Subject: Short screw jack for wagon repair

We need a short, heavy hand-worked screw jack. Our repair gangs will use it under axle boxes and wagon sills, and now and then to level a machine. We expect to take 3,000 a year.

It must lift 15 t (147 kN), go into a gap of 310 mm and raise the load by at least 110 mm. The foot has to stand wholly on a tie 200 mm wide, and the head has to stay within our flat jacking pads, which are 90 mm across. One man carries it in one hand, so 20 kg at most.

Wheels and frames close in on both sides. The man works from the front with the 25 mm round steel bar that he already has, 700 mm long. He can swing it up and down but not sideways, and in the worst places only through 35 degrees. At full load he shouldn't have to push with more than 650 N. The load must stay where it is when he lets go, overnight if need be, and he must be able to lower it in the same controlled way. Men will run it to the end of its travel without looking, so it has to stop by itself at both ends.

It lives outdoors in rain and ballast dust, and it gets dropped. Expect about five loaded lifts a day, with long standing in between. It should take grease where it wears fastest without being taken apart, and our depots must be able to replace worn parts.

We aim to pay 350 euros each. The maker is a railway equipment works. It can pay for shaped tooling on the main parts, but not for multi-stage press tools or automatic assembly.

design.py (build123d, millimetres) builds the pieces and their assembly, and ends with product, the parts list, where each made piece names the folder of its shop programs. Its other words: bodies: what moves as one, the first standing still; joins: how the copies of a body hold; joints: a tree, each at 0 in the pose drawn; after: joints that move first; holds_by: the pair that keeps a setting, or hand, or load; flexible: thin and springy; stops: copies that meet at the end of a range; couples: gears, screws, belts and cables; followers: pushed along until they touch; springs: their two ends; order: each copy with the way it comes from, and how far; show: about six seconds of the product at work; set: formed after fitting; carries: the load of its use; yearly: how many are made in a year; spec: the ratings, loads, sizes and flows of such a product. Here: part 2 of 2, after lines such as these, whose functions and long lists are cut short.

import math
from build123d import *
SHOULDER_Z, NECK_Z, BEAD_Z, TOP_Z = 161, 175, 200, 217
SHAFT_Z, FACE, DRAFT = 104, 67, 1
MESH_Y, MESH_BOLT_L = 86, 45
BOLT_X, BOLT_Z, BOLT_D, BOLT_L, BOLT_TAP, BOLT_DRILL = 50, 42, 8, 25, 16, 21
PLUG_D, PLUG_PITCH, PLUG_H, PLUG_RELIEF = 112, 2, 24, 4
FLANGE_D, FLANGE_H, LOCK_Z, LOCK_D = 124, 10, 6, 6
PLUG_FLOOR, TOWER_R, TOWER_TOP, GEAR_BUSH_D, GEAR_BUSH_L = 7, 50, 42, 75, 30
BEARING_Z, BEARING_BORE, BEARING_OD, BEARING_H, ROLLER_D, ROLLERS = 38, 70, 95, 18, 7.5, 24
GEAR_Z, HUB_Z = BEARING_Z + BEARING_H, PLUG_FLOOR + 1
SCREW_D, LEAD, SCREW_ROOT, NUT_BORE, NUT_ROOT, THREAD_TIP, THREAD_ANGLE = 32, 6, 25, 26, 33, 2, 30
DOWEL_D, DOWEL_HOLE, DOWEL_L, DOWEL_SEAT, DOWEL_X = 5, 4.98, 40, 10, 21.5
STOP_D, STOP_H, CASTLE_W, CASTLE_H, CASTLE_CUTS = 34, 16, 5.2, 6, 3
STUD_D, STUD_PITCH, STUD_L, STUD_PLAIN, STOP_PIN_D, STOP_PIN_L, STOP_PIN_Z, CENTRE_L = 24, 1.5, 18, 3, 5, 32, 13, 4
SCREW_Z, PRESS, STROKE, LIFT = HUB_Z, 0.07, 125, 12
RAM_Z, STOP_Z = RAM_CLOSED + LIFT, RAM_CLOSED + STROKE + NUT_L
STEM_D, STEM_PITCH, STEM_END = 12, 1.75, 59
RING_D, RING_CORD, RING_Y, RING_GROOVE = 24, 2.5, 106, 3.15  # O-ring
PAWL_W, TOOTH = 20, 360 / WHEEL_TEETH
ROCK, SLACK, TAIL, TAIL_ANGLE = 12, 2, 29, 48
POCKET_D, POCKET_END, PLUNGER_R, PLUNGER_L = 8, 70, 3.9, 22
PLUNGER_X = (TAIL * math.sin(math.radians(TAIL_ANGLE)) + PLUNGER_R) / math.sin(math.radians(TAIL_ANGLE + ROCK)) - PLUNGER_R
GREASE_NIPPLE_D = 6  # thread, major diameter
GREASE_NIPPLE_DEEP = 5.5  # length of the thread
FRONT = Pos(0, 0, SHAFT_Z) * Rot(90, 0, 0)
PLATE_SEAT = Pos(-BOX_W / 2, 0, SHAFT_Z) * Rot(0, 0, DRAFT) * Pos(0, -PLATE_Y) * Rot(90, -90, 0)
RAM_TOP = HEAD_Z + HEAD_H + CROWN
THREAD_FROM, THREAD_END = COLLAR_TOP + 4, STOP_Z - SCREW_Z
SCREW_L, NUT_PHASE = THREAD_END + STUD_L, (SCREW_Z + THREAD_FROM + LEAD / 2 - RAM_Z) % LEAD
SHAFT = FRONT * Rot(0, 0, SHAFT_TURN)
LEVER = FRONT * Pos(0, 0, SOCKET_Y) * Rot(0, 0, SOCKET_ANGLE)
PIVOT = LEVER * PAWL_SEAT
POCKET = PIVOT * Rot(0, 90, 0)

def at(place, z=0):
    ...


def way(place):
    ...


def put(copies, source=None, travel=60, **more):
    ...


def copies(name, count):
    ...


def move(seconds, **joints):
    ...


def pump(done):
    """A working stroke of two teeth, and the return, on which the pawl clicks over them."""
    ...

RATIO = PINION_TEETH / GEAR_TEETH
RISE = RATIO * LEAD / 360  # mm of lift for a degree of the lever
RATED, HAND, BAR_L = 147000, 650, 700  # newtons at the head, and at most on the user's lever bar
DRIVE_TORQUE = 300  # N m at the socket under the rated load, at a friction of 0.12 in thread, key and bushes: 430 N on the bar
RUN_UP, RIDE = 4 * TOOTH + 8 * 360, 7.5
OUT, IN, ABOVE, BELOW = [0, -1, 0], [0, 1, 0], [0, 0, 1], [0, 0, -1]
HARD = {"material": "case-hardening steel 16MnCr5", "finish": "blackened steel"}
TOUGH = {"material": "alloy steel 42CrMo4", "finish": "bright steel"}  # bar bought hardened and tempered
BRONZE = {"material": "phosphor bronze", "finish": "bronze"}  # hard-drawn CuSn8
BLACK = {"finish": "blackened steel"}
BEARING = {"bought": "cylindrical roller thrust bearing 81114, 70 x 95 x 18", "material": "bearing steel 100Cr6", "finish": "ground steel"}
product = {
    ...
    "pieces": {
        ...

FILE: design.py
        "Base plug": {"folder": "base_plug", "material": "structural steel S355", **BLACK,
                      "threads": [{"male": True, "d": PLUG_D, "pitch": PLUG_PITCH, "from": [0, 0, FLANGE_H + PLUG_RELIEF], "to": [0, 0, PLUG_H]}]},
        "Ram": {"folder": "ram", "material": "steel C45", **BLACK},
        "Ram key": {"folder": "ram_key", "material": "alloy steel 42CrMo4", **BLACK},

        "Lifting screw": {"folder": "lifting_screw", **TOUGH,
                          "threads": [{"male": True, "d": STUD_D, "pitch": STUD_PITCH, "from": [0, 0, THREAD_END + STUD_PLAIN - 0.5], "to": [0, 0, SCREW_L]}]},
        "Stop nut": {"folder": "stop_nut", **TOUGH, "threads": [{"male": False, "d": STUD_D, "pitch": STUD_PITCH, "from": [0, 0, STUD_PLAIN], "to": [0, 0, STOP_H]}]},
        "Lifting nut": {"folder": "lifting_nut", **BRONZE},
        "Bevel gear": {"folder": "bevel_gear", **HARD},
        "Bevel pinion": {"folder": "bevel_pinion", **HARD},
        "Pinion bush": {"folder": "pinion_bush", **BRONZE},
        "Ratchet wheel": {"folder": "ratchet_wheel", **HARD},
        "Pawl": {"folder": "pawl", **HARD},
        "Pawl pin": {"folder": "pawl_pin", **HARD},
        "Plunger": {"folder": "plunger", **HARD},
        "Plunger spring": {"folder": "plunger_spring", "material": "spring steel", **BLACK},
        "Nameplate": {"folder": "nameplate", "material": "brass C260", "finish": "bronze"},
        "Bearing lower plate": {**BEARING, "grams": 120},
        "Bearing rollers": {**BEARING, "grams": 75},
        "Bearing upper plate": {**BEARING, "grams": 130},
        "Gear bush": {"bought": f"wrapped composite bush {BEARING_BORE} x {GEAR_BUSH_D} x {GEAR_BUSH_L}", "material": "mild steel strip with sintered bronze and PTFE lining", "finish": "tin-plated steel", "grams": 128},
        "Screw circlip": {"bought": "shaft circlip DIN 471 28 x 1.5, groove 26.6 x 1.6", "material": "spring steel", "grams": 2.7, "flexible": True, **BLACK},
        "Pawl pin circlip": {"bought": "shaft circlip DIN 471 12 x 1, groove 11.5 x 1.1", "material": "spring steel", "grams": 0.5, "flexible": True, **BLACK},
        "Friction ring": {"bought": f"ORING {RING_D}x{RING_CORD}", "material": "rubber NBR", "finish": "black rubber"},
        "Grease nipple": {"bought": "grease nipple M6, DIN 71412 A, straight", "material": "zinc steel", "finish": "zinc steel", "grams": 3.1,
                          "threads": [{"male": True, "d": GREASE_NIPPLE_D, "pitch": 1, "from": [0, 0, -GREASE_NIPPLE_DEEP], "to": [0, 0, 0]}]},
        "Split pin": {"bought": "opened split pin ISO1234 4 x 40, in 22 mm pin", "material": "mild steel", "grams": 4, "set": True, **BLACK},
        "Drive rivet": {"bought": "grooved pin 2.5 x 6, round head, steel, ISO 8746", "material": "mild steel", "grams": 0.3, **BLACK},
        "Cover bolt": {"bought": f"ISO4017 M{BOLT_D}x{BOLT_L}", **BLACK},
        "Cover washer": {"bought": f"ISO7089 M{BOLT_D}", **BLACK},
        "Mesh bolt": {"bought": f"ISO4017 M{BOLT_D}x{MESH_BOLT_L}", **BLACK},
        "Mesh lock nut": {"bought": f"ISO4035 M{BOLT_D}", **BLACK},
        "Key nut": {"bought": f"ISO4032 M{STEM_D}", **BLACK},
        "Base locking screw": {"bought": "ISO4026 M6x12", **BLACK},
        "Nut pin": {"bought": f"ISO2338 {DOWEL_D}x{DOWEL_L}"},
        "Stop pin": {"bought": f"slotted spring pin ISO 8752 {STOP_PIN_D} x {STOP_PIN_L}, heavy duty, 17.54 kN", "material": "spring steel", "finish": "oiled spring steel", "grams": 2.9},
    },
    "bodies": {
        "frame": ["Housing-1"],
        "shaft": ["Bevel pinion-1", "Friction ring-1", "Ratchet wheel-1", "Split pin-1"],
        "screw": ["Lifting screw-1", "Bevel gear-1", "Screw circlip-1", "Bearing upper plate-1", "Stop nut-1", "Stop pin-1"],
        "rollers": ["Bearing rollers-1"],
        "ram": ["Ram-1", "Lifting nut-1", "Nut pin-1", "Nut pin-2", "Grease nipple-1"],
        "lever": ["Lever socket-1", "Pawl pin-1", "Pawl pin circlip-1", "Plunger spring-1"],
        "pawl": ["Pawl-1"],
        "plunger": ["Plunger-1"],
    },
    "joins": [["Lifting nut-1", "Ram-1", "press"], ["Nut pin-1", "Lifting nut-1", "press"], ["Nut pin-2", "Lifting nut-1", "press"], ["Gear bush-1", "Base plug-1", "press"], ["Pinion bush-1", "Gear cover-1", "press"],
              ["Stop pin-1", "Lifting screw-1", "press"], ["Screw circlip-1", "Lifting screw-1", "snap"], ["Pawl pin-1", "Lever socket-1", "press"], ["Pawl pin circlip-1", "Pawl pin-1", "snap"], ["Drive rivet-1", "Housing-1", "press"], ["Drive rivet-2", "Housing-1", "press"]],
    "joints": [
        # The socket is pumped in short strokes: drive is the sum of the working strokes, with the socket locked to the shaft, and back that of the returns
        # On a return the screw's thread holds a load by itself; with no load the friction ring holds the shaft
        {"name": "drive", "type": "hinge", "on": "frame", "moves": "shaft", "at": at(FRONT, FACE), "axis": IN, "range": [-LIFT / RISE, (STROKE - LIFT) / RISE],
         "holds_by": ["Friction ring-1", "Pinion bush-1"]},
        {"name": "back", "type": "hinge", "on": "shaft", "moves": "lever", "at": at(LEVER), "axis": OUT, "after": {"pawl": ROCK}, "holds_by": ["Pawl-1", "Ratchet wheel-1"]},
        {"name": "pawl", "type": "hinge", "on": "lever", "moves": "pawl", "at": at(PIVOT), "axis": OUT, "range": [0, 2 * ROCK], "after": {"back": SLACK}, "holds_by": ["Plunger-1", "Pawl-1"]},
        {"name": "plunger", "type": "slide", "on": "lever", "moves": "plunger", "at": at(POCKET, PLUNGER_X), "axis": way(POCKET), "range": [0, 4]},
        {"name": "screw", "type": "hinge", "on": "frame", "moves": "screw", "at": [0, 0, GEAR_Z], "axis": BELOW},
        {"name": "rollers", "type": "hinge", "on": "frame", "moves": "rollers", "at": [0, 0, BEARING_Z], "axis": BELOW},
        {"name": "lift", "type": "slide", "on": "frame", "moves": "ram", "at": [0, 0, TOP_Z], "axis": ABOVE, "range": [-LIFT, STROKE - LIFT]},
    ],
    "couples": [{"follows": "screw", "drive": "drive", "ratio": RATIO, "between": ["Bevel gear-1", "Bevel pinion-1"]},
                {"follows": "lift", "drive": "screw", "ratio": LEAD / 360, "between": ["Lifting nut-1", "Lifting screw-1"]}],
    "followers": [{"joint": "plunger", "between": ["Plunger-1", "Pawl-1"], "toward": -1}],
    "stops": [{"joint": "lift", "at": -LIFT, "between": ["Lifting nut-1", "Lifting screw-1"]}, {"joint": "lift", "at": STROKE - LIFT, "between": ["Lifting nut-1", "Stop nut-1"]}],
    "springs": [{"copy": "Plunger spring-1", "from": ["plunger", at(POCKET, PLUNGER_X + PLUNGER_L)], "to": ["lever", at(POCKET, POCKET_END)]}],
    "order": [
        put("Housing-1"),
        put("Ram key-1", path=[[0, 40, 0], [0, 0, 80]]),
        put("Key nut-1", OUT),
        {"group": "nut", "steps": [put("Lifting nut-1"), put(copies("Nut pin", 2), BELOW)]},
        {"group": "spindle", "steps": [put("Lifting screw-1"), put("@nut", ABOVE, 230, lead=LEAD, at=[0, 0, 0]),
                                       put("Stop nut-1", ABOVE), put("Stop pin-1", [1, 0, 0]), put("Ram-1", ABOVE, 220), put("Grease nipple-1", IN)]},
        put("@spindle", ABOVE, 240),  # thread, keyway, gears and rollers are greased, the ratchet is oiled
        put("Bevel gear-1", BELOW, 100),
        put("Screw circlip-1", BELOW),
        put("Bearing upper plate-1, Bearing rollers-1, Bearing lower plate-1", BELOW, 70),
        {"group": "base", "steps": [put("Base plug-1"), put("Gear bush-1", ABOVE)]},
        put("@base", BELOW),
        put("Base locking screw-1", IN),
        {"group": "pinion", "steps": [put("Bevel pinion-1"), put("Friction ring-1", OUT, 70)]},
        {"group": "cover", "steps": [put("Gear cover-1"), put("Pinion bush-1", IN), put("Mesh bolt-1", BELOW), put("Grease nipple-2", [1, 0, 0]), put("@pinion", IN, 120)]},
        put("@cover", OUT, 80),
        put("Mesh lock nut-1", path=[[0, 0, 11], [-40, 0, 0]]),
        put(copies("Cover washer", 4), OUT),
        put(copies("Cover bolt", 4), OUT),
        {"group": "ratchet", "steps": [put("Lever socket-1"), put("Plunger spring-1", [-v for v in way(POCKET)], 110), put("Plunger-1", [-v for v in way(POCKET)], 90),
                                       put("Ratchet wheel-1", [-1, 0, 0], 80), put("Pawl-1", way(SHAFT * Rot(0, 0, -3 * TOOTH) * Rot(0, 90, 0))), put("Pawl pin-1", OUT), put("Pawl pin circlip-1", IN)]},
        put("@ratchet", OUT),
        put("Split pin-1", way(SHAFT * Rot(-90, 0, 0)), 40),
        put("Nameplate-1", way(PLATE_SEAT), 20),
        put(copies("Drive rivet", 2), way(PLATE_SEAT), 20),
    ],
    "show": [*pump(0), *pump(2 * TOOTH), move(2.2, drive=RUN_UP),
             move(0.1, back=4 * TOOTH + SLACK), move(0.4, pawl=2 * ROCK), move(0.1, back=4 * TOOTH + 2 * SLACK), move(1.6, drive=RUN_UP / 2)],
    "carries": [{"on": ["Ram-1"], "newtons": RATED}],
    "spec": {"work": [{"drive": "drive", "by": "arm", "out": "lift", "travel": STROKE, "newtons": RATED, "rated": HAND * BAR_L}],
             "loads": [{"on": "Ram-1", "newtons": RATED, "way": BELOW, "at": [0, 0, RAM_Z + RAM_TOP]}, {"joint": "drive", "newton_metres": DRIVE_TORQUE}]},
}
